We make handling equipment and sell it through dealers to removal firms and appliance installers. Their crews still carry boilers, safes and copiers up stairs by hand, and they ask for a battery-powered stair-climbing hand truck that one person can work.

1. Carry 300 kg upright, on a base up to 500 x 500 mm, strapped to the back of the truck, with its centre 250 mm from the back and 400 mm above the platform.
2. Climb and descend straight flights of up to 40 degrees with steps of up to 210 mm. On the steepest flight, make at least 15 steps a minute with full load.
3. Hold the load on the stairs if power fails or the operator lets go.
4. On floors and landings, one person pushes and steers it loaded.
5. At most 670 mm wide and 1,150 mm long. It must fold to 1,300 mm high for the van. Platform no higher than 200 mm.
6. Mass 63 kg with battery, so that two people can lift it.
7. Climb 500 steps with full load on one charge. The battery comes out without tools, and suits the 29.4 V, 5 A lithium chargers that our dealers stock.
8. Work outdoors in rain, IP54, and leave no scars on wooden or stone steps.
9. A dealer must be able to renew whatever wears on the steps with hand tools.
10. We plan 400 a year. Dealers will pay about EUR 5,000, so parts and labour must stay under EUR 2,300.
11. We are a metal fabricator. Two people do all the assembly, and any tool bought outside must pay for itself within three years.

---

**Keeping 300 kg upright on 40 degrees**

The load weighs 2,943 N. Lifting legs or star wheels would be lighter than tracks, but the operator then balances the load at every step. If its centre strays 50 mm, that is 147 N m, or about 150 N at a handle a metre up, again and again. Two rubber tracks long enough to rest on two step edges take that work away, so I choose tracks.

The mast can't be fixed square to them. The load's centre lies 329 mm ahead of the hinge that I have in mind at the mast's foot, and 559 mm above the track's tread. On 40 degrees its weight line would meet the tread 329 + 559 x tan 40 = 798 mm down from the hinge, beyond even the front idler at 786. The truck would topple. So deck and mast form one L-shaped carrier, hinged to a low track chassis and opened by an electric cylinder.

I give the hinge 52 degrees, which leans the load back 12 on the steepest flight. The weight line then meets the tread 401 mm down from the hinge. Steps of 210 mm put edges 210 / sin 40 = 327 mm apart, so the common weight line must stay within 786 - 327 = 459 mm, which is 58 beyond the load's own line. Idlers 75 mm nearer to the hinge would put that limit at 384, 17 short of the load's line, and leave the truck's own mass to supply the difference. The motor sits in the nose, at the uphill end, partly to draw the common line back. The margin is thin all the same. The truck is about 1,110 mm long.

The cylinder's foot is 247 mm ahead of the hinge and its rod's eye 664. The lever is 120 mm closed and 257 mm open. A load on the deck's middle gives 2,943 x 0.40 = 1,177 N m, or 9.8 kN at the closed end, so I buy a 12 kN actuator with a ball screw, a holding brake and 196 mm of stroke. Its 14 mm pins see 40 MPa in double shear, but bending governs: 12 kN x (30.4 + 16) / 8 = 70 N m, or about 265 MPa, in the foot pin.

Separate lifting wheels for the floor would need a second mechanism. Instead, three 100 mm wheels are bolted under the deck. With the cylinder fully in they stand 20 mm below the cleats, and the truck rolls like a trolley. A load on the deck's middle puts 300 x 299 / 575 = 156 kg on the single castor, which is rated at 200. The deck's top comes out at 180 mm.

**One motor for two tracks**

Flights are straight and landings are turned on wheels, so the tracks never need different speeds. One shaft drives both, which saves a second motor, reducer and controller stage and helps the price.

With an expected 70 kg of truck, the climb asks 3,630 N x (sin 40 + 0.2 cos 40) x 0.0477 m = 138 N m. If the slides run dry at a friction of 0.5, it is 178. A 500 W motor at 3,000 rpm gives 1.59 N m. Through a 100 to 1 planetary reducer and a spur stage of 38 to 26, at 85% efficiency, that is 198 N m at 20.5 rpm, or 0.10 m/s. If one track takes all of it, the 25 mm shaft sees about 145 MPa at its bearing, under half of C45's yield of 305.

The motor can't sit on the shaft's own line, because the shaft has to run through to both pulleys. It lies parallel, 100 mm down the nose. Two gears at that distance would need one of 61 mm tip radius, and the nose has 47 mm inside. So a third gear stands between them. A chain would also bridge the gap, but would want a tensioner and adjustment at the dealer's. The gears are case-hardened 16MnCr5, module 2, and mesh over 30 mm. A milled plate fixes their centres and also holds the right shaft bearing.

A 2 N m spring brake on the motor's tail holds 2 x 146 = 292 N m at the shaft. The loaded truck pulls with 111.

**A track that has to pass under the hinge**

A straight upper run would pass over the hinge about 240 mm above the floor, and so rise through the platform ahead of it. An acetal wheel about the hinge line holds it down. Its four pockets take the cleats and its lobes roll on the track's back, so the cords keep a radius of 31.8 mm. It runs on a stainless sleeve welded into the frame, and the hinge pin passes through that sleeve.

The lower run slides in polyethylene strips with a 42 mm groove for the 40 mm track. Rollers under the whole length would mean many more bearings. Nylon fabric faces the teeth, and aramid cords of 25 kN carry 5.1 kN if one track takes the motor's whole peak, 243 N m at the shaft. Two screws push each idler's axle to set the tension.

A hard case for the chassis is a span from idlers to drive pulleys as the nose mounts a step. The idlers' end then carries 2,943 x 526 / 983 = 1,575 N, or 787 N a side, and at the cross member 0.58 m behind it each rail sees 455 N m. In a 50 x 25 x 2.5 tube of S355 that is about 175 MPa. Each 5 mm nose wall runs forward to this cross member as a gusset.

**Mast, battery and wiring**

To fold under 1,300 mm, the mast telescopes over four holes 125 mm apart and the handle swings down between toothed discs. A push of 300 N at full height gives about 50 MPa in either upright.

The chargers fix seven cells in series. Five in parallel make 17.5 Ah. The pack drops on to two contacts, and leaves backward once lifted 36 mm. Its lead runs inside the right upright to a plug, then in an arc to the nose. A coiled cable links the control pod on the grip to the controller, and follows the mast's travel. On the way down a full pack can't take back the motor's current, so a resistor burns it.

**Shop and service**

For 400 a year, plates are laser-cut and tubes and extrusions sawn, which suits a fabricator and needs no casting tools. The seats that set the gears' distances are milled in one set-up, from the shaft bearing's bore. Moulds go only to the tracks, the battery and its dock, the mast's liners and shoes, and the pod's bumpers. The ABS parts get draft and even walls for it.

The clevis is welded to its cross member and reamed before the rails block its axis. The gear motor is built up on the bench and goes into the nose as one unit. Then come tracks, controller, cover and guards, and last the deck, mast and battery.

To renew a track, the dealer pulls the power plug, unscrews the tilt sensor and the control pod, and draws both hinge pins and the pin of the cylinder's rod. Two people then lift deck and mast off the chassis, because the rear wheels stand beside the tracks. He takes off that side's guard, hood, shaft cap, nose plate, hinge plate and return wheel, slackens the idler and works the track off sideways over the deck's rest.

**Against the brief**

1. Load: a 500 mm square base fits the deck, 600 x 664. The static figures hold: rail 175 MPa against a yield of 355, shaft 145 and foot pin 265 against 305, cylinder 9.8 kN against 12. Fatigue of shaft, foot pin and rail, with its welds and rivet nut holes, is to be worked out. Standing free at 40 degrees is to be tested, as the margin is thin. So are flatter flights with 210 mm steps, whose edges lie farther apart: at 25 degrees the limit is 786 - 497 = 289 mm, and the load's own line, leant back 12, lies at 310. There the controller must lean it farther back; how far, and the common line, are to be worked out from the pieces' masses. A load centred on the deck's middle is limited to flatter flights, which tests must set.
2. Speed: met, 0.1025 / 0.327 x 60 = 18.8 steps a minute against 15. Mounting a 210 mm first step is to be tested: the shaft's axis is only 205 mm above the tread, so the 9 mm cleats must hook the edge. If they slip, the shaft must sit higher.
3. Holding: the brakes meet it, with 292 N m against 111 on the tracks and a brake of its own in the cylinder. Whether the truck also stays upright at 40 degrees when the operator lets go is to be tested, as under 1. At the top edge it can tip, as told at the end.
4. Floor use: the wheel ratings hold; pushing and steering effort are to be tested.
5. Size: met. 602 mm wide over the wheel pads (limit 670), about 1,110 long (1,150), however the castor stands, 1,175 high when folded (1,300), platform 180 (200).
6. Mass: missed. I expect about 70 kg. The steel gears are part of that, and I keep them. The deck's skin is of 2 mm aluminium, nearly as stiff as 1.5 mm of stainless steel, at 2.5 kg instead of 5.5. The deck's frame, 12 kg of steel, must become aluminium too, at a higher price. With the same walls that saves 8 kg, which leaves about 1 for thicker ones and the legs. That will hardly do, so steel must come out of the chassis as well; the frame's strength and the new sum of masses are to be worked out.
7. Charge: 17.5 Ah at an estimated 20 A is 52 minutes, or over 900 steps; to be tested. Tool-free removal: met, by a 36 mm lift. Charger: 7 x 4.2 = 29.4 V and a 5 A socket meet it; its plug's type must be asked of the buyer.
8. IP54: seals and gaskets are in place; to be tested. The orders for cylinder and thumb stick must still ask for IP54. Scars: the nose cover stays 8 mm behind the rubber; that nothing else hard touches a step is to be tested.
9. Track change: hand tools are enough on paper, but deck and mast have to come off, which takes two people. Working the track over the deck's rest is to be tested; if it catches, the rest must be bolted on.
10. Cost: not costed; parts and labour must be summed before release. The single motor, stock castors and actuator, and laser-cut plates serve it.
11. Tools and labour: the payback of moulds and extrusion dies is not costed. The bench-built gear unit serves the two assemblers; whether they manage 400 a year depends on assembly times still to be taken.

The weak spot in use is the top landing. At full tilt on the level, the load's centre lies 144 mm behind the hinge, and the flat track ends at 27. No one tilt suits both flight and floor. The controller therefore stops at the balance point, and the operator steadies the handle while the cylinder folds the tracks level, for an estimated 14 seconds. Nobody can catch 300 kg there, so two fold-out legs behind the mast must stand on the landing, and the truck must creep on until its weight leans on them, or it could tip down the flight as the tracks leave the steps. The legs shorten in step with the cylinder until the tracks lie level, and lengthen with it as a descent begins; their reach, travel and strength are to be worked out, and they add mass. The model that follows still lacks these legs and the lighter frames of deck and chassis, and no truck may be sold before they are built in and the whole is tested.

design.py (build123d, millimetres) builds the pieces and their assembly, and ends with product, the parts list, where each made piece names the folder of its shop programs. Its other words: bodies: what moves as one, the first standing still; joins: how the copies of a body hold; joints: a tree, each at 0 in the pose drawn; stops: copies that meet at the end of a range; loops: pins that close a linkage; couples: gears, screws, belts and cables; rolls: how it runs on the floor; cables: drawn only; order: each copy with the way it comes from, and how far; show: about six seconds of the product at work; comes_out: pulls right out; along: threaded on before the wire is fixed; carries: the load of its use; yearly: how many are made in a year; spec: the ratings, loads, sizes and flows of such a product; drives: what moves each axis; tools: tool points with their payload; unit: two parts of one bought reducer or screw. Part 1 of 5:

FILE: design.py
"""Tracked stair-climbing hand truck for 300 kg, standing on its wheels.

x runs across, y toward the operator, z up; y = 0 lies on the tilt hinge.
Side plates are sketched with X along the truck's y and Y along its z.
"""
import functools
import math

from build123d import *


SIDES = (-1, 1)  # left, right
BASE = (Align.CENTER, Align.CENTER, Align.MIN)
HANG = (Align.CENTER, Align.CENTER, Align.MAX)

# ---- Tracks
TRACK_X, TRACK_W = 203, 40
TRACK_TEETH, PULLEY_TEETH, TOOTH_PITCH = 94, 12, 25  # trapezoidal teeth inside
TOOTH_TIP, LAND, BACK = -7, -1, 6.5  # heights are counted outward from the cords
TOOTH_ROOT_W, TOOTH_FLANK, TOOTH_R, FACING_T = 14, 20, 3, 0.5  # nylon fabric covers teeth and lands
CLEAT_TOP, CLEAT_FOOT_W, CLEAT_TOP_W = 15.5, 22, 11
CORDS_W, CORDS_T = 34, 1
PITCH_R = PULLEY_TEETH * TOOTH_PITCH / (2 * math.pi)
SOLE_Z = 43  # the teeth of the lower run slide at this height
HINGE_Z = 140
HEEL_R, HEEL_Y, HEEL_W = 28, 27, 46
IDLER_R, IDLER_Y, IDLER_W, IDLER_FLANGE_R, IDLER_FLANGE_T = 31, -786, 46, 39, 2.5
HEEL_TIGHT, IDLER_TIGHT = 0.02, 0.024  # of the seats, for bearings with C3 play
# A pocket wheel about the hinge holds each upper run down. Its lobes roll on the track's back and its pockets take the cleats, so the cords keep one radius
RETURN_POCKETS, RETURN_W, RETURN_BORE, POCKET_HALF, POCKET_R, LOBE_R = 4, 47, 22, 27, 5.5, 2
RETURN_PITCH_R = RETURN_POCKETS * 2 * TOOTH_PITCH / (2 * math.pi)
JOURNAL_D, JOURNAL_LEN, JOURNAL_SEAT, COLLAR_D, COLLAR_T, COLLAR_PLAY = RETURN_BORE - 0.15, 49.7, 25, 30, 2, 0.3  # its sleeve
JOURNAL_BEVEL = 2.5  # the weld in the nose wall fills this chamfer, and is dressed flush
RAMP, RAMP_LEN = 39, 229  # the nose's slope, and its length from heel roller to drive shaft
RAMP_SOLE = PITCH_R + TOOTH_TIP
ALONG = Vector(math.cos(math.radians(RAMP)), math.sin(math.radians(RAMP)))  # up the nose
ACROSS = Vector(-ALONG.Y, ALONG.X)
HINGE, HEEL, IDLER = Vector(0, HINGE_Z), Vector(HEEL_Y, SOLE_Z + HEEL_R), Vector(IDLER_Y, SOLE_Z + IDLER_R)
DRIVE = HEEL + ALONG * RAMP_LEN + ACROSS * (RAMP_SOLE - HEEL_R)

# ---- Chassis frame; on the nose, places are counted down the slope from the drive shaft and square to it
RAIL_W, RAIL_H, RAIL_WALL, TUBE_R = 50, 25, 2.5, 3
RAIL_IN, RAIL_OUT = TRACK_X - RAIL_W / 2, TRACK_X + RAIL_W / 2
STRIP_W, STRIP_T, STRIP_LIP, STRIP_GROOVE, STRIP_CORNER, STRIP_SINK = 49, 6, 7, TRACK_W + 2, 0.5, 11
STRIP_FRONT, STRIP_REAR, STRIP_BEVEL = -743, 6, 60  # the ends are sawn on the slant, and lead the teeth on
RAIL_Z = SOLE_Z + STRIP_T
RAIL_TOP, RAIL_MID = RAIL_Z + RAIL_H, RAIL_Z + RAIL_H / 2
RAIL_FRONT, RAIL_REAR = -739, -6
RAIL_LEN = RAIL_REAR - RAIL_FRONT
STRIP_HOLES = [30, 255, 480, 705]  # from the rail's front
RAMP_FROM, RAMP_TO, RAMP_STRIP_FROM, RAMP_STRIP_TO = 54, 196, 40, 208
RAMP_BEVEL = 60  # the upper end is sawn on the slant, so that its sole passes under the post and backs the strip
RAMP_HOLES = [95, 175]
RAMP_UNDER = STRIP_T - RAMP_SOLE
BEARER_W, BEARER_WALL, BEARER_Y, TIE_Y = 60, 3, -179, -490  # cross members
PLATE_T, WALL_T, HINGE_BOSS_R, SKIRT_R = 4, 5, 19, 33
PLATE_FRONT, PLATE_REAR, SKIRT_FRONT, SKIRT_REAR = -35, 160, -3, 205
GUSSET_TIP, GUSSET_KNEE, GUSSET_R = BEARER_Y + BEARER_W / 2, (-28, 104), 20  # each nose wall runs forward to the bearer, welded along the rail above and below
PLATE_ON_RAIL, PLATE_ON_RAMP = -20, 184  # two screws from inside hold each hinge plate, and end flush with its face
NOSE_R, NOSE_LEN, NOSE_SET = 48, 168, 2  # the housing's round end lies so far down and up from the shaft, 8 behind the track's back
POST_D, POST_AT, POST_SPREAD, POST_SINK, POST_THREAD, POST_DRILLED = 16, 58, 20, 18, 18, 22
NOSE_PLATE_R, NOSE_PLATE_LEN, NOSE_PLATE_T, NOSE_PLATE_HOLE, RECESS_D, RECESS_DEPTH = 44, 85, 10, 32, 42, 2
BULKHEAD_T, BULKHEAD_FLANGE, LEDGE_W, SEAL_T, SEAL_GAP = 3, 19, 4.5, 3, 2
LAP_T, LAP_GAP, LAP_FROM, LAP_NUT_D = 1.5, 1, 5, 9  # foam gaskets under the cover's laps; the heads of the rivet nuts keep their gap
TRAY_T, TRAY_W, TRAY_AT, TRAY_SINK, TRAY_WINDOWS, TRAY_WINDOW_W = 3, 56, 42, 6.8, [(-95, 34), (-9, 60), (76, 36), (146, 26)], 38  # middle and length of each
FORK_REAR, FORK_STEP, FORK_R, FORK_TRAVEL, AXLE_D, AXLE_THREAD, AXLE_LEN = -715, -745, 22, 10, 17, 16, 96
AXLE_SEAT_D, AXLE_SEAT, NIPPLE_THREAD = AXLE_D - 0.02, RAIL_W / 2 + 1, 8
GREASE_DRILLED, GREASE_D, GREASE_AT, WAIST_D, WAIST_HALF = 45, 3, 6, 15.5, 9  # the grease's way through the axle
BOSS_D, BOSS_LEN, BOSS_Y, TENSION_LEN = 16, 18, -741, 45
BLOCK_FLATS, BLOCK_T, BLOCK_BORE, THIN_NUT_H, CENTRE_D = 30, 11, 16.5, 8, 6  # each tension screw pushes a block on the axle, and leaves the nut free
REST_Y, REST_W, REST_H, REST_FOOT, REST_TOP, REST_PAD_T, BUFFER_T = -489, 30, 90, 12, 40, 3, 3
CLEVIS_T, CLEVIS_R, CLEVIS_GAP, CLEVIS_TAIL = 8, 16, 31, 35

# ---- Guards and cover
SHEET_T = 1.2
GUARD_TOP, GUARD_LOW, GUARD_TIP, GUARD_CHIN, GUARD_NOTCH = 135, RAIL_TOP + 0.5, -791, (-775, 103), -743
GUARD_REAR_TOP, GUARD_REAR_LOW = -46, -64
TAB_W, TAB_LOW, TAB_HOLE, GUARD_TABS, LEG_TAB, RAMP_TAB = 19, 54, 5, [-697, -109], -52, 146
GUARD_FEET, FOOT_LEN, FOOT_SCREW, INNER_LOW = [TIE_Y, BEARER_Y], 20, 12, RAIL_TOP + 3  # the inner wall stands on the cross members
INNER_HEEL = [(GUSSET_TIP, INNER_LOW), (-56, 100)]  # its rear end rises over the nose wall's gusset
HOOD_R, HOOD_FROM, HOOD_SLOPE, HOOD_DIP_R, HUMP_R, HUMP_TURN, HOOD_GAP = 76, 68, 42, 20, 28, 85, 0.6
COVER_W, COVER_LEG = 2 * (RAIL_IN - WALL_T) - 1, NOSE_LEN - 2
# from here on, places on the cover are counted from the middle of its round end
COVER_SCREWS, COVER_SCREW_AT = [-150, -50, 50, 150], 155.5
TRAY_SCREWS = [(x, down) for x in (-122, -49, 49, 122) for down in (31, 61)]
VENT_X, VENT_LEN, VENT_W, VENTS_AT = 85, 115, 3, [32, 43]
FILTER_SCREWS, FILTER_FROM, FILTER_TO, FILTER_T = [(x, -63) for x in (-87, 0, 87)], 25, 70, 0.3
GLAND_AT, POWER_GLAND_X, POD_GLAND_X, BULKHEAD_GLANDS = 131, 18, -14, [-70, 80]
NOTCH_X, NOTCH_W, NOTCH_AT, NOTCH_LAP = 3, 55, 118, 7  # the cover passes round both glands, which stand on a tongue of the bulkhead
BOARD_L, BOARD_W, BOARD_T, BOARD_X, BOARD_AT, STANDOFF = 256, 54, 1.6, -18, 37, 10
BOARD_HOLES = [(x, y) for x in (-122, -49, 49, 122) for y in (-15, 15)]
PLUGS = {"brake": (-111, 19.5), "motor": (-88, 13), "hall": (-62, 19.5), "pod": (-28, 19.5), "supply": (18, 13), "stroke": (60, 20.5), "cylinder": (70, 13), "sensor": (94, 19.5), "resistor": (109, 15)}  # on the controller
RESISTOR_X, RESISTOR_SIZE, RESISTOR_HOLES, RESISTOR_FLANGE = 5, (120, 40, 10), 108, 2

# ---- Drive
BEARINGS = {608: (8, 22, 7), 6000: (10, 26, 8), 6003: (17, 35, 10), 6205: (25, 52, 15), 6907: (35, 55, 10)}  # bore, outside, width
SHAFT_D, SHAFT_SEAT_D, SHAFT_BODY_D, SHAFT_THREAD, SHAFT_DRILLED = 25, 28, 30, 17, 21
KEY_W, KEY_H, KEY_DEPTH, KEYWAY_RISE, PULLEY_KEY, GEAR_KEY = 8, 7, 4, 3.3, 40, 56  # DIN 6885 A
HOUSING_R, HOUSING_LEN, HOUSING_T, HOUSING_PILOT, HOUSING_LIP_D, HOUSING_CORNER = 34, 40, 12, 60, 44, 8
HOUSING_SCREWS, TORQUE_SCREWS, GEAR_PLATE_LEN = [(30, -27), (30, 27)], [(139, 3), (139, 23)], 146  # down the nose, and up
FLOAT = 0.3  # behind each outer ring, so that the welded nose can't pinch the shaft's bearings
RING_D, RING_LEN, PULLEY_W, CAP_D, CAP_T, CAP_LEN, CAP_SINK = 32, 4, 45, 36, 5, 15, 13.5
PULLEY_X, INNER_BEARING_X, HOUSING_X = RAIL_IN + RING_LEN, RAIL_IN - BEARINGS[6205][2], RAIL_IN - WALL_T - HOUSING_T
MODULE, PRESSURE_ANGLE, BACKLASH, GEAR_W, GEAR_GAP = 2, 20, 0.1, 30, 1
SHAFT_TEETH, MIDDLE_TEETH, PINION_TEETH = 38, 18, 26
GEAR_LEN, GEAR_HUB_D, MIDDLE_W, PINION_SHOULDER_D = 60, 45, 31.4, 40
GEAR_X = HOUSING_X - GEAR_GAP - GEAR_LEN
SHAFT_END, SHAFT_SEAT_END = PULLEY_X + PULLEY_W - 0.5, GEAR_X + GEAR_LEN - 0.5
MIDDLE_AT = MODULE * (SHAFT_TEETH + MIDDLE_TEETH) / 2
MOTOR_AT = MIDDLE_AT + MODULE * (MIDDLE_TEETH + PINION_TEETH) / 2
DRIVE_TURN = 180 / SHAFT_TEETH  # as the shaft stands, a tooth points at the middle gear
NEEDLE, NEEDLE_GAP, GEAR_PIN_LEN, GEAR_PIN_SEAT = (14, 20, 12), 5, 55, 12  # HK1412 on a DIN 6325 pin
NEEDLE_SEAT = NEEDLE[1] - 0.02  # N6
DOWEL_D, DOWEL_LEN, DOWEL_AT = 6, 20, (132, -15)  # down the nose, and up
DOWEL_SLOT = (DOWEL_D + 1, DOWEL_D + 0.02)  # the gear pin locates the gear plate, and the dowel in this slot keeps it from turning
DOWEL_SEAT, GEAR_PIN_HOLE = DOWEL_D - 0.02, NEEDLE[0] - 0.02  # tight in the gear case; the gear plate slips over them
MOTOR_D, MOTOR_LEN, REDUCER_LEN, REDUCER_RATIO = 80, 122, 106, 100
REDUCER_PILOT, REDUCER_PCD, REDUCER_THREAD, REDUCER_SINK = 60, 70, 14, (11, 6.5)
OUTPUT_D, OUTPUT_LEN, OUTPUT_SHOULDER, OUTPUT_KEY, OUTPUT_KEYWAY_TOP = 22, 55, 3.5, (6, 50), 13.8
MOUNT_X, MOUNT_FROM, MOUNT_TO, MOUNT_LIP_D, MOUNT_RECESS, TIP_ROOM = 113, 42, 138, 50, 3.5, 1.5
MOUNT_T, MOUNT_POCKET = HOUSING_X - MOUNT_X, GEAR_W + 2 * GEAR_GAP
PINION_HUB = MOUNT_T - OUTPUT_SHOULDER  # from the shoulder of the reducer's shaft to the bearing in the gear plate
PINION_LEN, PINION_FLANK = PINION_HUB + BEARINGS[6907][2], PINION_HUB - GEAR_GAP - GEAR_W
BRAKE_D, BRAKE_LEN, BRAKE_PCD, BRAKE_BORE, BRAKE_FLANGE_T = 76, 32, 66, 10, 4

# ---- Tilt hinge and cylinder
TILT = 52  # on the steepest flight, 40 degrees, the load still leans back 12 against the mast
PIN_D, LUG_T, LUG_R, LUG_GAP, LUG_RISE, LUG_TAIL = 16, 8, 20, 1.3, 13, 48
BUSH_D, BUSH_FLANGE_D, BUSH_FLANGE_T = 20, 28, 0.8
PIN_SOCKET, PIN_SOCKET_DEPTH = 8, 5
BUSH_BORE, BUSH_SEAT, BUSH_LEN = PIN_D + 0.04, BUSH_D + 0.05, LUG_T - 0.2
OUTER_LUG_X, INNER_LUG_X = RAIL_OUT + WALL_T + LUG_GAP, RAIL_IN - WALL_T - LUG_GAP  # the faces toward the track
FOOT_PIN, EYE_PIN, EYE_D = Vector(-247, 70), Vector(-664, 158), 14
PIN_PLAY = {PIN_D: 0.06, EYE_D: 0.12}  # more on the cylinder's pins, since clevis and bosses are reamed before the rest of their frames is welded on
EYE_BOSS_D, EYE_BOSS_HOLE, EYE_BOSS_IN, EYE_BOSS_OUT = 20, 20.25, 15.5, 53
CYLINDER_LEN = (EYE_PIN - FOOT_PIN).length
CYLINDER_WAY = (EYE_PIN - FOOT_PIN).normalized()
OPEN_CYLINDER = HINGE + (EYE_PIN - HINGE).rotate(Axis.Z, -TILT) - FOOT_PIN
STROKE, SWING = math.ceil(OPEN_CYLINDER.length - CYLINDER_LEN), math.ceil(OPEN_CYLINDER.get_angle(CYLINDER_WAY))
BARREL_D, BARREL_LEN, ROD_D, GEARCASE_FROM, GEARCASE_TO = 48, 377, 30, 36, 82
CAN_D, CAN_TO, CAN_AT = 58, 245, Vector(-52, -8)

# ---- Deck and wheels
DECK_W, DECK_FRONT, DECK_REAR, DECK_EDGE, SKIN_T = 600, -745, -55, 30, 2
WHEEL_D, WHEEL_W, CASTOR_H, CASTOR_PLATE, CASTOR_HOLES, CASTOR_T, TRAIL = 100, 32, 128, (94, 64), (74, 45), 3, 33
PAD_L, PAD_W, PAD_T = 100, 70, 15
PAD_WINDOW = (54, 48)
WHEEL_X, WHEEL_Y, CASTOR_Y = 266, -101, -709
FRAME_Z, FRAME_W, FRAME_H, FRAME_WALL, FRAME_X, FRAME_FRONT = CASTOR_H + PAD_T, 25, 35, 2, 270, -737
SPINE_GAP, DECK_MIDDLE, RIB_PITCH = 52, -400, 150
DECK_TOP = FRAME_Z + FRAME_H + SKIN_T
SKIN_SCREWS, SKIN_PILOT = [-581, -176], 4.1
HEEL_BAR_W, HEEL_BAR_H, HEEL_BAR_WALL, HEEL_BAR_REAR, HEEL_END_T, HEEL_PLUG = 50, 60, 3, -29, 3, (9, -14)
HEEL_VENT_D, HEEL_VENT_X, HEEL_VENT_Z = 5, 255, 192
HEEL_BAR_FRONT, HEEL_BAR_TOP = HEEL_BAR_REAR - HEEL_BAR_W, FRAME_Z + HEEL_BAR_H
LOAD_Y = HEEL_BAR_FRONT - 250  # the rated load's centre: a load 500 deep, strapped against the heel bar
TUBE_LEN = HEEL_BAR_FRONT - FRAME_FRONT - FRAME_W
RIB_LEN = FRAME_X - 2 * FRAME_W - SPINE_GAP / 2
SENSOR_X, SENSOR_Z, SENSOR_HOLES = 110, 160, 56

# ---- Mast
UPRIGHT_W, UPRIGHT_D, UPRIGHT_ROOM, UPRIGHT_OUT, MAST_Y, UPRIGHT_TOP = 31, 42, (25.6, 36), 180, -47, 1018
MAST_X, MAST_IN = UPRIGHT_OUT - UPRIGHT_W / 2, UPRIGHT_OUT - UPRIGHT_W
UPRIGHT_WALL = (UPRIGHT_W - UPRIGHT_ROOM[0]) / 2
STUB_LEN, FOOT_BOLTS, FOOT_SET_Z = 67, [220, 255], 238
STUB_BEVEL, UPRIGHT_FOOT = 2, HEEL_BAR_TOP + 2  # the stub is welded right through in its bevel, and the upright stands clear of the seam
RUNG_H, RUNG_D, RUNG_THREAD, RUNG_PILOT, LOW_RUNG_Z, HIGH_RUNG_Z = 20, 28, 20, 9, 370, 931
BRACKET_LEG, BRACKET_T, BRACKET_W, BRACKET_GUSSET, BRACKET_SCREW = 48, 6, 24, 32, 39
SOCKET_Z, SOCKET_D, SOCKET_HOLES, PLUG_LEN = 289, 18, 21, 50
LATCH_Z, LATCH_PITCH, LATCH_PULL, SLEEVE_HALF, SLEEVE_SAG, SLEEVE_Z = 890, 125, 5, 105, 29, 846
SLIDE_W, SLIDE_D, SLIDE_WALL, GROOVE_W, GROOVE_DEPTH, GROOVE_FLOOR, SLIDE_FOOT, SLIDE_TOP = 21, 32, 2, 11, 3, 3, 585, 1298
SLIDE_IN, SLIDE_OUT = MAST_X - SLIDE_W / 2, MAST_X + SLIDE_W / 2
SLIDE_HOLES, OVERRUN = [k * LATCH_PITCH for k in range(-1, 3)], 2  # the stops lie beyond the end holes, so that the pins always find them
SLIDE_DOWN, SLIDE_UP = SLIDE_HOLES[0] - OVERRUN, SLIDE_HOLES[-1] + OVERRUN
LINER_LEN, LINER_FLANGE, LINER_SCREWS, LINER_PLAY = 30, 2, [9, 19], 0.25
SHOE_LEN, SHOE_SOLE, SHOE_SCREW, TONGUE_T, TONGUE_W = 24, 3, 10, 4, 10
STOP_Z = UPRIGHT_TOP - LINER_LEN - SLIDE_UP - 2.8  # the head of a screw meets the liner at full height
TOP_RUNG_Z = UPRIGHT_TOP + LINER_FLANGE - SLIDE_DOWN + RUNG_H / 2
HOOK_Z, TOP_CAP_H = 1176, 28
BEAM_Z, BEAM_H, BEAM_D, BEAM_LEN, BEAM_SCREWS, BEAM_THREAD, BEAM_SINK = 766, 40, 24, 384, 7, 17, 11.4
CLAMP_T, CLAMP_H, CLAMP_LEN, CLAMP_SETS, CLAMP_WINDOW_R, CLAMP_PLAY, CLAMP_CORNER = 12, 36, 52, 11, 4, 0.3, 2.5
CLAMP_HALF, CLAMP_BACK = UPRIGHT_W / 2 + CLAMP_T, UPRIGHT_D / 2 + CLAMP_T
BEAM_FRONT = MAST_Y + CLAMP_BACK
CLAMP_WINDOWS = [(-10.5, 10, 22), (11, 12, 12)]  # middle, length and height, from the upright's middle

# ---- Battery and dock
PACK_W, PACK_H, PACK_R, PACK_Z, PACK_Y, PACK_WALL, DRAFT = 260, 188, 16, 460, -22, 3, 1.5
LID_DEPTH, WAIST_DEPTH, LOBE_DEPTH, LOBE_IN, PACK_EDGE = 30, 12, 50, 55, 6
LOOP_DEPTH, LOOP_H, LOOP_HOLE, LOOP_HOLE_UP, LOOP_WALL = 10, 50, (40, 13.5), 23, 2.5
SEAM_TONGUE, SEAM_GROOVE, SEAM_CORD, DRAIN = (1, 1.2), (1.4, 2.4), (1.3, 1.8), (4, 1)  # width and height; the tongue squeezes the cord by a third
WELL_FLOOR, WELL_WASHER, SWITCH_GASKET, SWITCH_GAP = 2.5, (3.6, 6.8, 0.5), 1, 0.8
PACK_SCREWS = [(-116, 82), (0, 82), (116, 82), (-116, -79), (-45, -79), (0, -82), (45, -79), (116, -79)]
PACK_RIB_LEN, PACK_RIB_OUT, PACK_RIB_T, PACK_LIFT = 22, 5, 4, 36  # lifted so far, the ribs pass out at the back
GATE_H, GATE_FLARE = 50, 15  # the gate lets them pass from a lift of 34 up to the strap beam
DOCK_PIN_D, DOCK_COLLAR_D, DOCK_BOSS_LEN = 6, 11, 8
CONTACT_X, CONTACT_D, CONTACT_COLLAR, SWITCH_X, SWITCH_UP, SWITCH_D, CHARGER_D = 22, 12, 1.5, 90, 24, 20, 12
CHARGER_UP, GAUGE_UP, GAUGE_D, GAUGE_FACE, GAUGE_T = 14, 33, 8, (36, 14), 2
CELL_D, CELL_LEN, CELL_PITCH, BLOCK_X = 18, 65, 18.6, 90  # 18650 cells
DOCK_WALL, LOW_DRAFT = 2.5, 0.6
LOW_LEAN = math.tan(math.radians(LOW_DRAFT))
SHELF_H, SHELF_FRONT, SHELF_REAR, SHELF_EAR, SHELF_SCREW_Z, WIRE_SPREAD, WIRE_HOLE = 24, -65, -10, 6, 447, 10, 8.5
GUIDE_Z, GUIDE_H, GUIDE_FACE, GUIDE_KNEE, GUIDE_FRONT, GUIDE_REAR, GUIDE_SCREWS = 558, 136, 98, 9, -64, -14, 60
GUIDE_T, PACK_RIBS_Y = MAST_IN - PACK_W / 2 - 1, GUIDE_Z - PACK_Z - PACK_H / 2
BAR_H, BAR_T, BAR_SCREW_X, BAR_SCREWS = 36, 3, 142, 10

# ---- Handle and pod
KNUCKLE = Vector(12, 1222)
DISC_R, CHEEK_T, CHEEK_H, CHEEK_NECK, CHEEK_BOLTS, LOCK_T, LOCK_SCREWS = 31, 8, 74, 48, 26, 5, 23
ARM_X, ARM_BORE = SLIDE_OUT + CHEEK_T + 2 * LOCK_T, 8.4  # ISO 273 fine, for the M8 tie rod
ARM_FLOOR, ARM_H, ARM_WALL, ARM_FROM, ARM_LEN, ARM_BOSS_D, ARM_BOSS_H, ARM_BOLTS = 6, 28, 4, 20, 110, 16, 14, [40, 68, 96]
BOW_D, BOW_WALL, BOW_BEND, BOW_REACH, HANDLE_RISE = 25, 1.5, 55, 191, 24
ARM_W = BOW_D + 0.2 + 2 * ARM_WALL
BOW_SPRING = 0.5  # each bend is left so many degrees open: the bow springs 3 wider, and parts the locking teeth when the lever is slack
BOW_X = ARM_X + ARM_FLOOR + BOW_D / 2
GRIP_D, GRIP_BORE, GRIP_LEN, SPACER_TUBE_D, LEVER_LEN = 31, 24.4, 300, 26, 63
HANDLE_WAY = Vector(math.cos(math.radians(HANDLE_RISE)), math.sin(math.radians(HANDLE_RISE)))
GRIP = KNUCKLE + HANDLE_WAY * BOW_REACH
POD_W, POD_H, POD_LEN, POD_R, POD_WALL, POD_SLOPE, POD_UP, POD_PORT, POD_END_T = 100, 32, 100, 10, 2.5, 28, 36, 44, 2
BUMPER_WALL, BUMPER_LAP, BUMPER_LIP, BUMPER_WINDOW = 6, 14, 3, (76, 20)
BUMPER_RIM, BUMPER_PEAK, PEAK_W, PEAK_BLEND = 2, 10, 48, 40  # the rim is low at the sides, and rises to a peak above and below the window
POD_KEYS, POD_STOP, POD_STICK, POD_GLAND_UP = [(-28, -22), (0, -22), (28, -22)], (0, -2), (0, 21), 2
POD_BOARD_W, POD_BOARD_LEN, POD_BOARD_Z = 84, POD_LEN - 1, -8.5
KEY_TAGS, POD_SOCKET_Z, POD_SOCKETS = 2.5, 44, [-28, -16, 28, 16, 0]  # at the back, for the three keys, the stop button and the stick
COIL_TOP, COIL_FOOT, COIL_Y, COIL_R, COIL_PITCH = 1295, 228, (122, 32), 7, (24, 15)  # pairs: at the top, and at the foot
SADDLE_X, SADDLE_W, SADDLE_SCREW, SADDLE_BITE, HOLDER_T, HOLDER_SCREW = 39, 12, 22.5, 1, 4, 22

# ---- Sleeves and rings: bore, outside, length and, if not 0.3, the broken edge
HEEL_SLEEVE, HEEL_RING = (10.2, 14, HEEL_W - 2 * BEARINGS[6000][2]), (10.2, 14, (RAIL_W - HEEL_W) / 2)
IDLER_SLEEVE, IDLER_RING = (AXLE_D + 0.25, 22, IDLER_W - 2 * BEARINGS[6003][2]), (AXLE_D + 0.25, 22, (RAIL_W - IDLER_W) / 2)
PULLEY_RING, GEAR_RING = (SHAFT_D + 0.1, RING_D, RING_LEN), (SHAFT_D + 0.1, RING_D, INNER_BEARING_X - GEAR_X - GEAR_LEN)

PLUG_TIGHT = 0.06  # of caps and plugs on their tubes
CLEAR = {3: 3.4, 4: 4.5, 5: 5.5, 6: 6.6, 8: 9, 10: 10.5}  # clearance holes
GLAND_HOLE = {12: 12.3, 16: 16.3}  # for M12 and M16 cable glands
PILOT = {2.9: 2.3, 3.5: 2.7, 4.8: 3.8}  # for tapping screws
RIVET_HOLE, RIVET_HEAD = 6, 6.9  # for flush M4 rivet nuts
SPRING_WASHER, SPRING_WASHER_SLIT = (4.1, 7.6, 0.9), 0.5  # DIN 127 B for M4: bore, outside, thickness
NUTS = {3: (5.5, 2.4, 4), 4: (7, 3.2, 5), 6: (10, 5.2, 7), 8: (13, 6.8, 9.2), 10: (16, 8.4, 11.4), 16: (24, 14.8, 0)}  # flats, height, with insert


# ---------------------------------------------------------------- helpers
def nose(down, up=0):
    """The point so far down the nose from the drive shaft, and so far above its middle line."""
    return DRIVE - ALONG * down + ACROSS * up


def shell(down=0, up=0):
    """Likewise, from the middle of the housing's round end."""
    return nose(down + NOSE_SET, up + NOSE_SET)


def around(centre, radius, angle):
    return centre + Vector(radius, 0).rotate(Axis.Z, angle)


def tangent(point, centre, radius, hand):
    """Where a line from point touches a circle; hand chooses one of the two."""
    ray = Vector(point) - centre
    return centre + (ray.normalized() * radius).rotate(Axis.Z, hand * math.degrees(math.acos(radius / ray.length)))


def corners(sketch, *points):
    return [sketch.vertices().sort_by_distance(Vector(p))[0] for p in points]


def half_section(*points):
    """Half the section of a round piece, as (radius, height)."""
    return Face(Wire.make_polygon([(r, 0, z) for r, z in points]))


def sleeve_section(bore, outside, length, edge=0.3):
    a, b = bore / 2, outside / 2
    return half_section((a + edge, 0), (b - edge, 0), (b, edge), (b, length - edge), (b - edge, length), (a + edge, length), (a, length - edge), (a, edge))


def spacer(bore, outside, length, edge=0.3):
    with BuildPart() as part:
        revolve(sleeve_section(bore, outside, length, edge), Axis.Z)
    return part.part


def tube_section(width, height, wall):
    with BuildSketch(mode=Mode.PRIVATE) as section:
        RectangleRounded(width, height, TUBE_R + wall / 2)
        RectangleRounded(width - 2 * wall, height - 2 * wall, TUBE_R - wall / 2, mode=Mode.SUBTRACT)
    return section.sketch


def at(x, y, z, way=(0, 0, 1), ref=None):
    """A place whose z points along way, and whose x along ref."""
    return Plane((x, y, z), x_dir=ref, z_dir=way).location


def flank(side, x, point=Vector(0, 0), ref=Vector(1, 0), out=1):
    """A place on one side, x from the middle, at a point of the side view; its z points outward, or inward."""
    return at(side * x, point.X, point.Y, (side * out, 0, 0), (0, ref.X, ref.Y))


def plate(side, x, thickness, point=Vector(0, 0)):
    """The place of a side plate whose inner face lies x from the middle."""
    return flank(1, x if side > 0 else -x - thickness, point)


def facing(x, point, way):
    """A place at a point of the side view whose z points along a direction of that view."""
    return at(x, point.X, point.Y, (0, way.X, way.Y), (1, 0, 0))


def belt_legs(wheels):
    """The arcs and straights of a belt that runs anticlockwise round (centre, radius); a negative radius bends it backward."""
    ways = []
    for (a, ra), (b, rb) in zip(wheels, wheels[1:] + wheels[:1]):
        ways.append(math.degrees(math.atan2(b.Y - a.Y, b.X - a.X) - math.asin((rb - ra) / (b - a).length)))
    legs = []
    for k, (centre, radius) in enumerate(wheels):
        turn = (ways[k] - ways[k - 1]) % 360 - 360 * (radius < 0)
        after, after_r = wheels[(k + 1) % len(wheels)]
        run = (around(after, after_r, ways[k] - 90) - around(centre, radius, ways[k] - 90)).length
        legs.append((centre, radius, ways[k - 1], turn, run))
    return legs


def belt_face(legs, height):
    """All that lies inside the line so high above the belt's cords."""
    arcs = [[around(centre, radius + height, way + turn * part - 90) for part in (0, 0.5, 1)] for centre, radius, way, turn, run in legs]
    edges = []
    for arc, following in zip(arcs, arcs[1:] + arcs[:1]):
        edges += [Edge.make_three_point_arc(*arc), Edge.make_line(arc[2], following[0])]
    return Face(Wire(edges))


def belt_places(legs, count, first):
    """Evenly spaced places on the belt, x along it and -y outward, the first so many degrees round the first wheel."""
    lengths = [(abs(math.radians(turn) * radius), run) for centre, radius, way, turn, run in legs]
    total = sum(map(sum, lengths))
    start = math.radians((90 + first - legs[0][2]) % 360) * legs[0][1]
    places = []
    for k in range(count):
        left = (start + k * total / count) % total
        for (centre, radius, way, turn, run), (arc, straight) in zip(legs, lengths):
            if left < arc + straight:
                way += turn * min(left / arc, 1)
                places.append(Location(around(around(centre, radius, way - 90), max(left - arc, 0), way), way))
                break
            left -= arc + straight
    return places


# ---------------------------------------------------------------- chassis frame
def nut_seats(under, beside):
    """The places of rivet nuts along a tube; both side walls are drilled alike, so that one piece serves both tracks."""
    return [*[at(0, -RAIL_H / 2, z, (0, -1, 0)) for z in under], *[at(side * RAIL_W / 2, 0, z, (side, 0, 0)) for side in SIDES for z in beside]]


RAIL_SEATS = nut_seats(STRIP_HOLES, [y - RAIL_FRONT for y in (*GUARD_TABS, LEG_TAB)])
RAMP_SEATS = nut_seats([RAMP_TO - down for down in RAMP_HOLES], [RAMP_TO - RAMP_TAB])


def make_rail():
    with BuildPart() as rail:  # z runs forward to rear, -y is the underside
        extrude(tube_section(RAIL_W, RAIL_H, RAIL_WALL), amount=RAIL_LEN)
        with Locations(*RAIL_SEATS):
            CounterSinkHole(RIVET_HOLE / 2, RIVET_HEAD / 2, RAIL_WALL + 1, 90)
        with Locations(at(0, 0, PLATE_ON_RAIL - RAIL_FRONT, (1, 0, 0))):
            Hole(CLEAR[8] / 2)
    return rail.part


def make_ramp():
    with BuildPart() as ramp:  # z runs up the nose
        extrude(tube_section(RAIL_W, RAIL_H, RAIL_WALL), amount=RAMP_TO - RAMP_FROM)
        split(bisect_by=Plane((0, -RAIL_H / 2, RAMP_TO - RAMP_FROM), z_dir=(0, -math.tan(math.radians(RAMP_BEVEL)), -1)))
        with Locations(*RAMP_SEATS):
            CounterSinkHole(RIVET_HOLE / 2, RIVET_HEAD / 2, RAIL_WALL + 1, 90)
        with Locations(at(0, 0, RAMP_TO - PLATE_ON_RAMP, (1, 0, 0))):
            Hole(CLEAR[8] / 2)
    return ramp.part


def strip_section():
    with BuildSketch(mode=Mode.PRIVATE) as section:  # the track slides in the groove, and the lips guide it
        Rectangle(STRIP_W, STRIP_T + STRIP_LIP, align=(Align.CENTER, Align.MIN))
        with Locations((0, STRIP_T)):
            RectangleRounded(STRIP_GROOVE, 2 * STRIP_LIP, STRIP_CORNER, align=(Align.CENTER, Align.MIN), mode=Mode.SUBTRACT)
    return section.sketch


def strip(length, holes):
    slant = math.tan(math.radians(STRIP_BEVEL))
    with BuildPart() as part:  # x runs along it, z = 0 is its back
        extrude(Plane.YZ * strip_section(), amount=length)
        for x, way in ((0, 1), (length, -1)):
            split(bisect_by=Plane((x, 0, 0), z_dir=(way, 0, -slant)))
        with Locations(*[(x, 0, STRIP_T) for x in holes]):
            CounterSinkHole(CLEAR[4] / 2, STRIP_SINK / 2, counter_sink_angle=90)  # the heads lie 1 under the face
    return part.part


RAIL_STRIP = STRIP_REAR - STRIP_FRONT, [RAIL_FRONT - STRIP_FRONT + y for y in STRIP_HOLES]  # length and holes
RAMP_STRIP = RAMP_STRIP_TO - RAMP_STRIP_FROM, [RAMP_STRIP_TO - down for down in RAMP_HOLES]


def make_rail_strip():
    return strip(*RAIL_STRIP)


def make_ramp_strip():
    return strip(*RAMP_STRIP)


FOOT_X = RAIL_IN - SHEET_T - FOOT_SCREW
FOOT_SEATS = [at(0, RAIL_H / 2, side * FOOT_X, (0, 1, 0)) for side in SIDES]


def cross_member(width, wall):
    with BuildPart() as member:
        extrude(tube_section(width, RAIL_H, wall), amount=RAIL_IN, both=True)
        with Locations(*FOOT_SEATS):
            CounterSinkHole(RIVET_HOLE / 2, RIVET_HEAD / 2, wall + 1, 90)
    return member.part


def make_bearer():
    return cross_member(BEARER_W, BEARER_WALL)


def make_tie():
    return cross_member(RAIL_W, RAIL_WALL)


def make_clevis_plate():
    face = BEARER_Y - BEARER_W / 2 - FOOT_PIN.X
    top = RAIL_TOP - FOOT_PIN.Y
    with BuildPart() as clevis:  # about the cylinder's foot pin
        with BuildSketch() as outline:
            with BuildLine():
                Polyline((0, -CLEVIS_R), (face, -CLEVIS_R), (face, top), (face + CLEVIS_TAIL, top), (face + CLEVIS_TAIL, CLEVIS_R), (0, CLEVIS_R))
                ThreePointArc((0, CLEVIS_R), (-CLEVIS_R, 0), (0, -CLEVIS_R))
            make_face()
            fillet(corners(outline, (face + CLEVIS_TAIL, CLEVIS_R)), 6)
            Circle(EYE_D / 2, mode=Mode.SUBTRACT)
        extrude(amount=CLEVIS_T)
    return clevis.part


PLATE_TOE, PLATE_HEEL = Vector(PLATE_FRONT, RAIL_TOP), nose(PLATE_REAR, RAMP_UNDER)
SKIRT_UP = HEEL_R - RAMP_SOLE - SKIRT_R
PLATE_SCREWS = [Vector(PLATE_ON_RAIL, RAIL_MID), nose(PLATE_ON_RAMP, RAMP_UNDER + RAIL_H / 2)]


def make_hinge_plate():
    front, rear = tangent(PLATE_TOE, HINGE, HINGE_BOSS_R, -1), tangent(PLATE_HEEL, HINGE, HINGE_BOSS_R, 1)
    with BuildPart() as part:  # it unbolts, and the track then slides off sideways
        with BuildSketch():
            with BuildLine():
                Polyline(front, PLATE_TOE, (PLATE_FRONT, RAIL_Z + TUBE_R), (SKIRT_FRONT, RAIL_Z + TUBE_R), (SKIRT_FRONT, HEEL.Y - SKIRT_R), around(HEEL, SKIRT_R, -90))
                RadiusArc(around(HEEL, SKIRT_R, -90), nose(RAMP_LEN, SKIRT_UP), -SKIRT_R)  # the skirt guides the track round the heel
                Polyline(nose(RAMP_LEN, SKIRT_UP), nose(SKIRT_REAR, SKIRT_UP), nose(SKIRT_REAR, RAMP_UNDER), PLATE_HEEL, rear)
                ThreePointArc(rear, around(HINGE, HINGE_BOSS_R, 100), front)
            make_face()
            with Locations(HINGE):
                Circle(PIN_D / 2, mode=Mode.SUBTRACT)
            with Locations(HEEL):
                Circle(CLEAR[10] / 2, mode=Mode.SUBTRACT)
            with Locations(*PLATE_SCREWS):
                Circle(8 / 2, mode=Mode.SUBTRACT)  # M8
        extrude(amount=WALL_T)
    return part.part


WALL_SCREWS = [nose(*point) for point in (*HOUSING_SCREWS, *TORQUE_SCREWS)]
POSTS = [nose(POST_AT, up) for up in (-POST_SPREAD, POST_SPREAD)]


def make_nose_wall():
    front = tangent(GUSSET_KNEE, HINGE, HINGE_BOSS_R, -1)
    shoulder = shell(NOSE_LEN + 4, NOSE_R)
    rear = tangent(shoulder, HINGE, HINGE_BOSS_R, 1)
    with BuildPart() as wall:
        with BuildSketch() as outline:
            with BuildLine():
                Polyline(front, GUSSET_KNEE, (GUSSET_TIP, RAIL_TOP), (GUSSET_TIP, RAIL_Z + TUBE_R), (SKIRT_FRONT, RAIL_Z + TUBE_R), (SKIRT_FRONT, HEEL.Y - SKIRT_R), around(HEEL, SKIRT_R, -90))
                RadiusArc(around(HEEL, SKIRT_R, -90), nose(RAMP_LEN, SKIRT_UP), -SKIRT_R)
                Polyline(nose(RAMP_LEN, SKIRT_UP), shell(NOSE_LEN + 4, -NOSE_R), shell(0, -NOSE_R))
                ThreePointArc(shell(0, -NOSE_R), shell(-NOSE_R), shell(0, NOSE_R))
                Polyline(shell(0, NOSE_R), shoulder, rear)
                ThreePointArc(rear, around(HINGE, HINGE_BOSS_R, 120), front)
            make_face()
            fillet(corners(outline, GUSSET_KNEE), GUSSET_R)
            for d, places in ((JOURNAL_SEAT, [HINGE]), (CLEAR[10], [HEEL]), (CLEAR[8], PLATE_SCREWS), (HOUSING_PILOT + 0.3, [DRIVE]), (CLEAR[6], WALL_SCREWS)):
                with Locations(*places):
                    Circle(d / 2, mode=Mode.SUBTRACT)
        extrude(amount=WALL_T)
    return wall.part


COVER_ROOM = NOSE_R - SHEET_T
FLANGE_HALF = COVER_ROOM - LAP_GAP
GLAND_TONGUE = NOTCH_W + 2 * NOTCH_LAP, NOSE_LEN - NOTCH_AT + NOTCH_LAP  # width, and length from the bulkhead's outer face
TONGUE_GLANDS = [(POWER_GLAND_X, GLAND_HOLE[16]), (POD_GLAND_X, GLAND_HOLE[12])]
RESISTOR_SCREWS = [(RESISTOR_X + side * RESISTOR_HOLES / 2, 0) for side in SIDES]


def make_bulkhead():
    with BuildPart() as bulkhead:  # z runs up the nose from its outer face, y toward the nose's underside
        with BuildSketch(Plane.YZ) as section:
            Rectangle(2 * FLANGE_HALF, BULKHEAD_FLANGE, align=(Align.CENTER, Align.MIN))
            fillet(section.vertices().group_by(Axis.Y)[0], 2 * BULKHEAD_T)
            with Locations((0, BULKHEAD_T)):
                RectangleRounded(2 * (FLANGE_HALF - BULKHEAD_T), 2 * BULKHEAD_FLANGE, BULKHEAD_T, align=(Align.CENTER, Align.MIN), mode=Mode.SUBTRACT)
        extrude(amount=RAIL_IN - WALL_T, both=True)
        with Locations(*[(x, 0) for x in BULKHEAD_GLANDS]):
            Hole(GLAND_HOLE[12] / 2)
        with Locations(*RESISTOR_SCREWS):
            Hole(4 / 2)  # M4
        with BuildSketch(Plane.XZ.offset(FLANGE_HALF)) as tongue:
            with Locations((NOTCH_X, BULKHEAD_FLANGE)):
                Rectangle(GLAND_TONGUE[0], GLAND_TONGUE[1] - BULKHEAD_FLANGE, align=(Align.CENTER, Align.MIN))
            fillet(tongue.vertices().group_by(Axis.Y)[-1], 6)
            for x, d in TONGUE_GLANDS:
                with Locations((x, NOSE_LEN - GLAND_AT)):
                    Circle(d / 2, mode=Mode.SUBTRACT)
        extrude(amount=-BULKHEAD_T)
        with BuildSketch(Plane.XZ):
            with Locations(*[(x, NOSE_LEN - COVER_SCREW_AT) for x in COVER_SCREWS]):
                Circle(RIVET_HOLE / 2)
        extrude(amount=NOSE_R, both=True, mode=Mode.SUBTRACT)
    return bulkhead.part


def horseshoe(inner, width):
    with BuildPart() as part:  # about the housing's round end, x up the nose
        with BuildSketch():
            with Locations((-NOSE_LEN, 0)):
                SlotCenterToCenter(2 * NOSE_LEN, 2 * (inner + width))
                SlotCenterToCenter(2 * NOSE_LEN, 2 * inner, mode=Mode.SUBTRACT)
            with Locations((BULKHEAD_FLANGE + 1 - NOSE_LEN, 0)):
                Rectangle(2 * NOSE_LEN, 3 * NOSE_R, align=(Align.MAX, Align.CENTER), mode=Mode.SUBTRACT)
        extrude(amount=WALL_T)
    return part.part


def make_cover_ledge():
    return horseshoe(COVER_ROOM - SEAL_GAP - LEDGE_W, LEDGE_W)  # carries the cover's edge, and is welded along its inside only


def make_cover_seal():
    return horseshoe(COVER_ROOM - SEAL_GAP, SEAL_T)  # at its free thickness; the cover squeezes it by a third


TRAY_HOLES = [(BOARD_X + x, -BOARD_AT - y) for x, y in BOARD_HOLES]


def make_controller_tray():
    with BuildPart() as tray:  # welded between the ledges; the controller hangs under it, and the cover is screwed on top
        with BuildSketch():
            with Locations((0, -TRAY_AT)):
                Rectangle(2 * (RAIL_IN - 2 * WALL_T), TRAY_W)
            for x, length in TRAY_WINDOWS:
                with Locations((x, -TRAY_AT)):
                    RectangleRounded(length, TRAY_WINDOW_W, 6, mode=Mode.SUBTRACT)
            with Locations(*[(x, -down) for x, down in TRAY_SCREWS]):
                Circle(3 / 2, mode=Mode.SUBTRACT)  # M3
        extrude(amount=TRAY_T)
        with Locations(*[(x, y, TRAY_T) for x, y in TRAY_HOLES]):
            CounterSinkHole(CLEAR[3] / 2, TRAY_SINK / 2, counter_sink_angle=90)
    return tray.part


def make_idler_fork():
    rear, step, low = FORK_REAR - IDLER_Y, FORK_STEP - IDLER_Y, RAIL_TOP - TUBE_R - IDLER.Y
    with BuildPart() as fork:  # about the idler's axle
        with BuildSketch() as outline:
            with BuildLine():
                Polyline((-FORK_TRAVEL, -FORK_R), (rear, -FORK_R), (rear, low), (step + 2, low), (step + 2, FORK_R), (-FORK_TRAVEL, FORK_R))
                ThreePointArc((-FORK_TRAVEL, FORK_R), (-FORK_TRAVEL - FORK_R, 0), (-FORK_TRAVEL, -FORK_R))
            make_face()
            fillet(corners(outline, (step + 2, FORK_R), (step + 2, low)), 3)
            SlotCenterToCenter(2 * FORK_TRAVEL, AXLE_D + 0.3, mode=Mode.SUBTRACT)
        extrude(amount=PLATE_T)
    return fork.part


def make_tension_boss():
    with BuildPart() as boss:
        Cylinder(BOSS_D / 2, BOSS_LEN, align=BASE)
        Hole(8 / 2)  # M8
    return boss.part


def make_tension_block():
    with BuildPart() as block:
        with BuildSketch():
            RegularPolygon(BLOCK_FLATS / 2, 6, major_radius=False)
        extrude(amount=BLOCK_T)
        Hole(BLOCK_BORE / 2)
    return block.part


def make_rest_pad():
    with BuildPart() as pad:
        with BuildSketch():
            RectangleRounded(REST_W + 12, RAIL_H - 2 * TUBE_R, 2)
        extrude(amount=REST_PAD_T)
    return pad.part


def make_deck_rest():
    with BuildPart() as rest:  # z points outward, y up; the outer end is sawn on the slant
        extrude(tube_section(REST_W, REST_H, RAIL_WALL), amount=REST_TOP)
        split(bisect_by=Plane((0, REST_H / 2, REST_TOP), z_dir=(0, REST_TOP - REST_FOOT, -REST_H)))
    return rest.part


def make_nose_post():
    with BuildPart() as post:
        Cylinder(POST_D / 2, RAIL_W, align=BASE)
        with Locations((0, 0, RAIL_W)):
            Hole(8 / 2, POST_THREAD)  # M8
            Hole(6.8 / 2, POST_DRILLED)
    return post.part


def make_nose_plate():
    with BuildPart() as part:  # about the drive shaft, x up the nose; it guards the pulley and keeps the track on it, and clears the shaft's cap
        with BuildSketch() as outline:
            Circle(NOSE_PLATE_R)
            Rectangle(NOSE_PLATE_LEN, 2 * NOSE_PLATE_R, align=(Align.MAX, Align.CENTER))
            fillet(outline.vertices().group_by(Axis.X)[0], 4)
        extrude(amount=NOSE_PLATE_T)
        with Locations((0, 0, NOSE_PLATE_T)):
            CounterBoreHole(NOSE_PLATE_HOLE / 2, RECESS_D / 2, RECESS_DEPTH)
        with Locations(*[(-POST_AT, y, NOSE_PLATE_T) for y in (-POST_SPREAD, POST_SPREAD)]):
            CounterSinkHole(CLEAR[8] / 2, POST_SINK / 2, counter_sink_angle=90)
    return part.part


# ---------------------------------------------------------------- tracks and their wheels
def track_legs():
    """In the nose's frame: about the drive shaft, x up the slope."""
    wheels = [(DRIVE, PITCH_R), (HINGE, -RETURN_PITCH_R), (IDLER, IDLER_R - TOOTH_TIP), (HEEL, HEEL_R - TOOTH_TIP)]
    return belt_legs([((centre - DRIVE).rotate(Axis.Z, -RAMP), radius) for centre, radius in wheels])


def track_places():
    return belt_places(track_legs(), TRACK_TEETH, DRIVE_TURN)


def tooth_outline(grown):
    """A tooth of the track, so much larger all round; its cords lie along x, and its tip toward +y."""
    flank = math.radians(TOOTH_FLANK)
    half = [(TOOTH_ROOT_W / 2 + grown / math.cos(flank) - (y + LAND) * math.tan(flank), y) for y in (-3, grown - TOOTH_TIP)]
    with BuildSketch(mode=Mode.PRIVATE) as tooth:
        Polygon(*half, *[(-x, y) for x, y in half[::-1]], align=None)
        fillet(tooth.vertices().group_by(Axis.Y)[-1], TOOTH_R + grown)
    return tooth.sketch


@functools.cache
def track_opening(depth):
    """The room inside the track, up to so far under its toothed face."""
    tooth = tooth_outline(-depth)
    with BuildSketch(mode=Mode.PRIVATE) as opening:
        add(belt_face(track_legs(), LAND + depth))
        with Locations(*track_places()):
            add(tooth, mode=Mode.SUBTRACT)
    return opening.sketch

def make_track_facing():
    outer, inner = track_opening(FACING_T), track_opening(0)
    with BuildPart() as facing:  # it slides on the strips, stiffens the teeth and covers the cords
        with BuildSketch():
            add(outer)
            add(inner, mode=Mode.SUBTRACT)
        extrude(amount=TRACK_W / 2, both=True)
    return facing.part


def make_track_cords():
    legs = track_legs()
    with BuildPart() as cords:  # between the teeth they lie on the facing
        with BuildSketch():
            add(belt_face(legs, CORDS_T / 2))
            add(belt_face(legs, -CORDS_T / 2), mode=Mode.SUBTRACT)
        extrude(amount=CORDS_W / 2, both=True)
    return cords.part


def cleat_outline():
    with BuildSketch(mode=Mode.PRIVATE) as cleat:
        Polygon((-CLEAT_FOOT_W / 2, -1), (-CLEAT_TOP_W / 2, -CLEAT_TOP), (CLEAT_TOP_W / 2, -CLEAT_TOP), (CLEAT_FOOT_W / 2, -1), align=None)
    return cleat.sketch


def make_track():
    opening, cleat = track_opening(FACING_T), cleat_outline()
    with BuildPart() as track:
        with BuildSketch(Plane.XY.offset(-TRACK_W / 2)):
            add(belt_face(track_legs(), BACK))
            with Locations(*track_places()[::2]):
                add(cleat)
            add(opening, mode=Mode.SUBTRACT)
        extrude(amount=TRACK_W)
        add(make_track_cords(), mode=Mode.SUBTRACT)
    return track.part


PULLEY_R, GROOVE_PLAY, GROOVE_EDGE = PITCH_R + LAND - 0.02, 0.3, 1.2


def pulley_outline():
    groove = tooth_outline(GROOVE_PLAY)
    with BuildSketch(mode=Mode.PRIVATE) as outline:  # a groove lies on +x; the edges of the lands are rounded
        Circle(PULLEY_R)
        with PolarLocations(PITCH_R, PULLEY_TEETH):
            add(groove, rotation=90, mode=Mode.SUBTRACT)
        fillet([corner for corner in outline.vertices() if corner.center().length > PULLEY_R - 0.01], GROOVE_EDGE)
    return outline.sketch


def keyway(top, width=KEY_W):
    with BuildSketch(mode=Mode.PRIVATE) as slot:
        Rectangle(top, width, align=(Align.MIN, Align.CENTER))
    return slot.sketch


def make_drive_pulley():
    with BuildPart() as pulley:
        extrude(pulley_outline(), amount=PULLEY_W)
        revolve(sleeve_section(SHAFT_D, 3 * PULLEY_R, PULLEY_W, 0.5), Axis.Z, mode=Mode.INTERSECT)
        extrude(keyway(SHAFT_D / 2 + KEYWAY_RISE), amount=PULLEY_W, mode=Mode.SUBTRACT)
    return pulley.part


def wheel_bore(size, width, tight):
    """Two bearing seats with lead-ins and the shoulder between them, from the far face back to the near one."""
    bore, outside, deep = BEARINGS[size]
    r, lip = (outside - tight) / 2, outside / 2 - 2.5
    return [(r + 0.5, width), (r, width - 0.5), (r, width - deep), (lip, width - deep), (lip, deep), (r, deep), (r, 0.5), (r + 0.5, 0)]


def make_idler():
    r, t, w = IDLER_FLANGE_R, IDLER_FLANGE_T, IDLER_W
    with BuildPart() as idler:
        revolve(half_section((r - 0.5, 0), (r, 0.5), (r, t), (IDLER_R, t), (IDLER_R, w - t), (r, w - t), (r, w - 0.5), (r - 0.5, w), *wheel_bore(6003, w, IDLER_TIGHT)), Axis.Z)
    return idler.part


def make_heel_roller():
    with BuildPart() as roller:
        revolve(half_section((HEEL_R - 1, 0), (HEEL_R, 1), (HEEL_R, HEEL_W - 1), (HEEL_R - 1, HEEL_W), *wheel_bore(6000, HEEL_W, HEEL_TIGHT)), Axis.Z)
    return roller.part


RETURN_R, RETURN_FLOOR = RETURN_PITCH_R - BACK - 0.02, RETURN_PITCH_R - CLEAT_TOP - 0.02


def return_outline():
    with BuildSketch(mode=Mode.PRIVATE) as outline:  # a pocket lies on +x
        Circle(RETURN_R)
        with PolarLocations(0, RETURN_POCKETS):
            Polygon((0, 0), *[around(Vector(0, 0), 2 * RETURN_R, side * POCKET_HALF) for side in SIDES], align=None, mode=Mode.SUBTRACT)
        Circle(RETURN_FLOOR)
        fillet([corner for corner in outline.vertices() if corner.center().length < RETURN_FLOOR + 0.01], POCKET_R)
        fillet([corner for corner in outline.vertices() if corner.center().length > RETURN_R - 0.01], LOBE_R)
    return outline.sketch


def make_return_wheel():
    with BuildPart() as wheel:
        extrude(return_outline(), amount=RETURN_W)
        revolve(sleeve_section(RETURN_BORE, 3 * RETURN_R, RETURN_W, 0.5), Axis.Z, mode=Mode.INTERSECT)
    return wheel.part


def make_hinge_sleeve():
    bore, r, collar, seat = PIN_D / 2, JOURNAL_D / 2, COLLAR_D / 2, JOURNAL_SEAT / 2 - 0.1
    with BuildPart() as sleeve:  # z = 0 lies on the nose wall; the return wheel runs on it, with the hinge pin in or out
        revolve(half_section((bore, -WALL_T), (seat - JOURNAL_BEVEL, -WALL_T), (seat, JOURNAL_BEVEL - WALL_T), (seat, 0), (collar, 0), (collar, COLLAR_T), (r, COLLAR_T),
                             (r, JOURNAL_LEN - 1), (r - 1, JOURNAL_LEN), (bore + 1, JOURNAL_LEN), (bore, JOURNAL_LEN - 1)), Axis.Z)
    return sleeve.part


def make_idler_axle():
    r, t, end = AXLE_SEAT_D / 2, AXLE_THREAD / 2, AXLE_LEN / 2
    half = [(WAIST_D / 2, WAIST_HALF), (r, WAIST_HALF), (r, AXLE_SEAT - 0.5), (t, AXLE_SEAT), (t, end - 1.5), (t - 1.5, end)]  # M16 at both ends
    with BuildPart() as axle:
        revolve(half_section((0, -end), *[(x, -z) for x, z in half[::-1]], *half, (0, end)), Axis.Z)
        with Locations((0, 0, end)):
            Hole(6 / 2, NIPPLE_THREAD)  # M6
            Hole(5 / 2, GREASE_DRILLED)
        with Locations(at(0, 0, GREASE_AT, (1, 0, 0))):
            Hole(GREASE_D / 2)
        with Locations((0, 0, -end)):
            Cone(CENTRE_D / 2, 0, CENTRE_D / 2, align=BASE, mode=Mode.SUBTRACT)
    return axle.part


def make_idler_sleeve():
    with BuildPart() as sleeve:  # grease passes it to the bearings, which are sealed on their outer sides only
        revolve(sleeve_section(*IDLER_SLEEVE), Axis.Z)
        with Locations(at(0, 0, IDLER_SLEEVE[2] / 2, (1, 0, 0))):
            Hole(GREASE_D / 2)
    return sleeve.part


def make_idler_ring():
    return spacer(*IDLER_RING)


def make_heel_sleeve():
    return spacer(*HEEL_SLEEVE)


def make_heel_ring():
    return spacer(*HEEL_RING)


# ---------------------------------------------------------------- drive
SHAFT_KEYS = [*[(side * (PULLEY_X + PULLEY_W / 2 - 0.5), PULLEY_KEY, SHAFT_D) for side in SIDES], (GEAR_X + GEAR_LEN / 2, GEAR_KEY, SHAFT_SEAT_D)]  # middle, length and the shaft there


def make_drive_shaft():
    r, seat, body = SHAFT_D / 2, SHAFT_SEAT_D / 2, SHAFT_BODY_D / 2
    with BuildPart() as shaft:
        revolve(half_section((0, -SHAFT_END), (r - 1, -SHAFT_END), (r, 1 - SHAFT_END), (r, -INNER_BEARING_X), (body, -INNER_BEARING_X), (body, GEAR_X), (seat, GEAR_X),
                             (seat, SHAFT_SEAT_END - 0.5), (seat - 0.5, SHAFT_SEAT_END), (r, SHAFT_SEAT_END), (r, SHAFT_END - 1), (r - 1, SHAFT_END), (0, SHAFT_END)), Axis.Z)
        with Locations(at(0, 0, SHAFT_END), at(0, 0, -SHAFT_END, (0, 0, -1))):
            Hole(6 / 2, SHAFT_THREAD)  # M6
            Hole(5 / 2, SHAFT_DRILLED)
        for z, length, d in SHAFT_KEYS:
            with BuildSketch(Plane.YZ.offset(d / 2 - KEY_DEPTH)):
                with Locations((0, z)):
                    SlotOverall(length, KEY_W, rotation=90)
            extrude(amount=KEY_H, mode=Mode.SUBTRACT)
    return shaft.part


def housing_outline(length):
    with BuildSketch(mode=Mode.PRIVATE) as outline:  # about the drive shaft, x up the nose
        Circle(HOUSING_R)
        Rectangle(length, 2 * HOUSING_R, align=(Align.MAX, Align.CENTER))
        fillet(outline.vertices().group_by(Axis.X)[0], HOUSING_CORNER)
    return outline.sketch


def housing(length, screws):
    """A plate whose pilot stands in the nose wall and holds a main bearing."""
    bore, outside, width = BEARINGS[6205]
    with BuildPart() as part:
        extrude(housing_outline(length), amount=HOUSING_T)
        Cylinder(HOUSING_PILOT / 2, HOUSING_T + WALL_T, align=BASE)
        chamfer(part.edges().group_by(Axis.Z)[-1], 0.5)
        with Locations((0, 0, HOUSING_T + WALL_T)):
            CounterBoreHole(HOUSING_LIP_D / 2, outside / 2, width + FLOAT)
            CounterSinkHole(outside / 2, outside / 2 + 0.5, 1, 90)
        with Locations(*[(-down, up) for down, up in screws]):
            Hole(6 / 2)  # M6
    return part.part


def make_bearing_housing():
    return housing(HOUSING_LEN, HOUSING_SCREWS)


REDUCER_SCREWS = [around(Vector(0, 0), REDUCER_PCD / 2, 45 + 90 * k) for k in range(4)]


def dowel_slot():
    """It points at the gear pin."""
    down, up = DOWEL_AT
    with BuildSketch(mode=Mode.PRIVATE) as slot:
        with Locations((-down, up)):
            SlotOverall(*DOWEL_SLOT, rotation=math.degrees(math.atan2(-up, down - MIDDLE_AT)))
    return slot.sketch


def make_gear_plate():
    bore, outside, width = BEARINGS[6907]
    with BuildPart() as part:  # the right housing, drawn out to carry the middle gear's pin and the pinion: their distances need no setting
        add(housing(GEAR_PLATE_LEN, [*HOUSING_SCREWS, *TORQUE_SCREWS]))
        with Locations(at(-MOTOR_AT, 0, 0, (0, 0, -1))):
            CounterBoreHole(MOUNT_LIP_D / 2, outside / 2, width + FLOAT)
            CounterSinkHole(outside / 2, outside / 2 + 0.5, 1, 90)
        with Locations((-MIDDLE_AT, 0)):
            Hole(NEEDLE[0] / 2)
        extrude(dowel_slot(), amount=HOUSING_T, mode=Mode.SUBTRACT)
        with Locations(*[point + Vector(-MOTOR_AT, 0, HOUSING_T) for point in REDUCER_SCREWS]):
            CounterBoreHole(CLEAR[6] / 2, REDUCER_SINK[0] / 2, REDUCER_SINK[1])
    return part.part


def make_pulley_ring():
    return spacer(*PULLEY_RING)


def make_gear_ring():
    return spacer(*GEAR_RING)


CAP_NECK_D = NOSE_PLATE_HOLE - 2
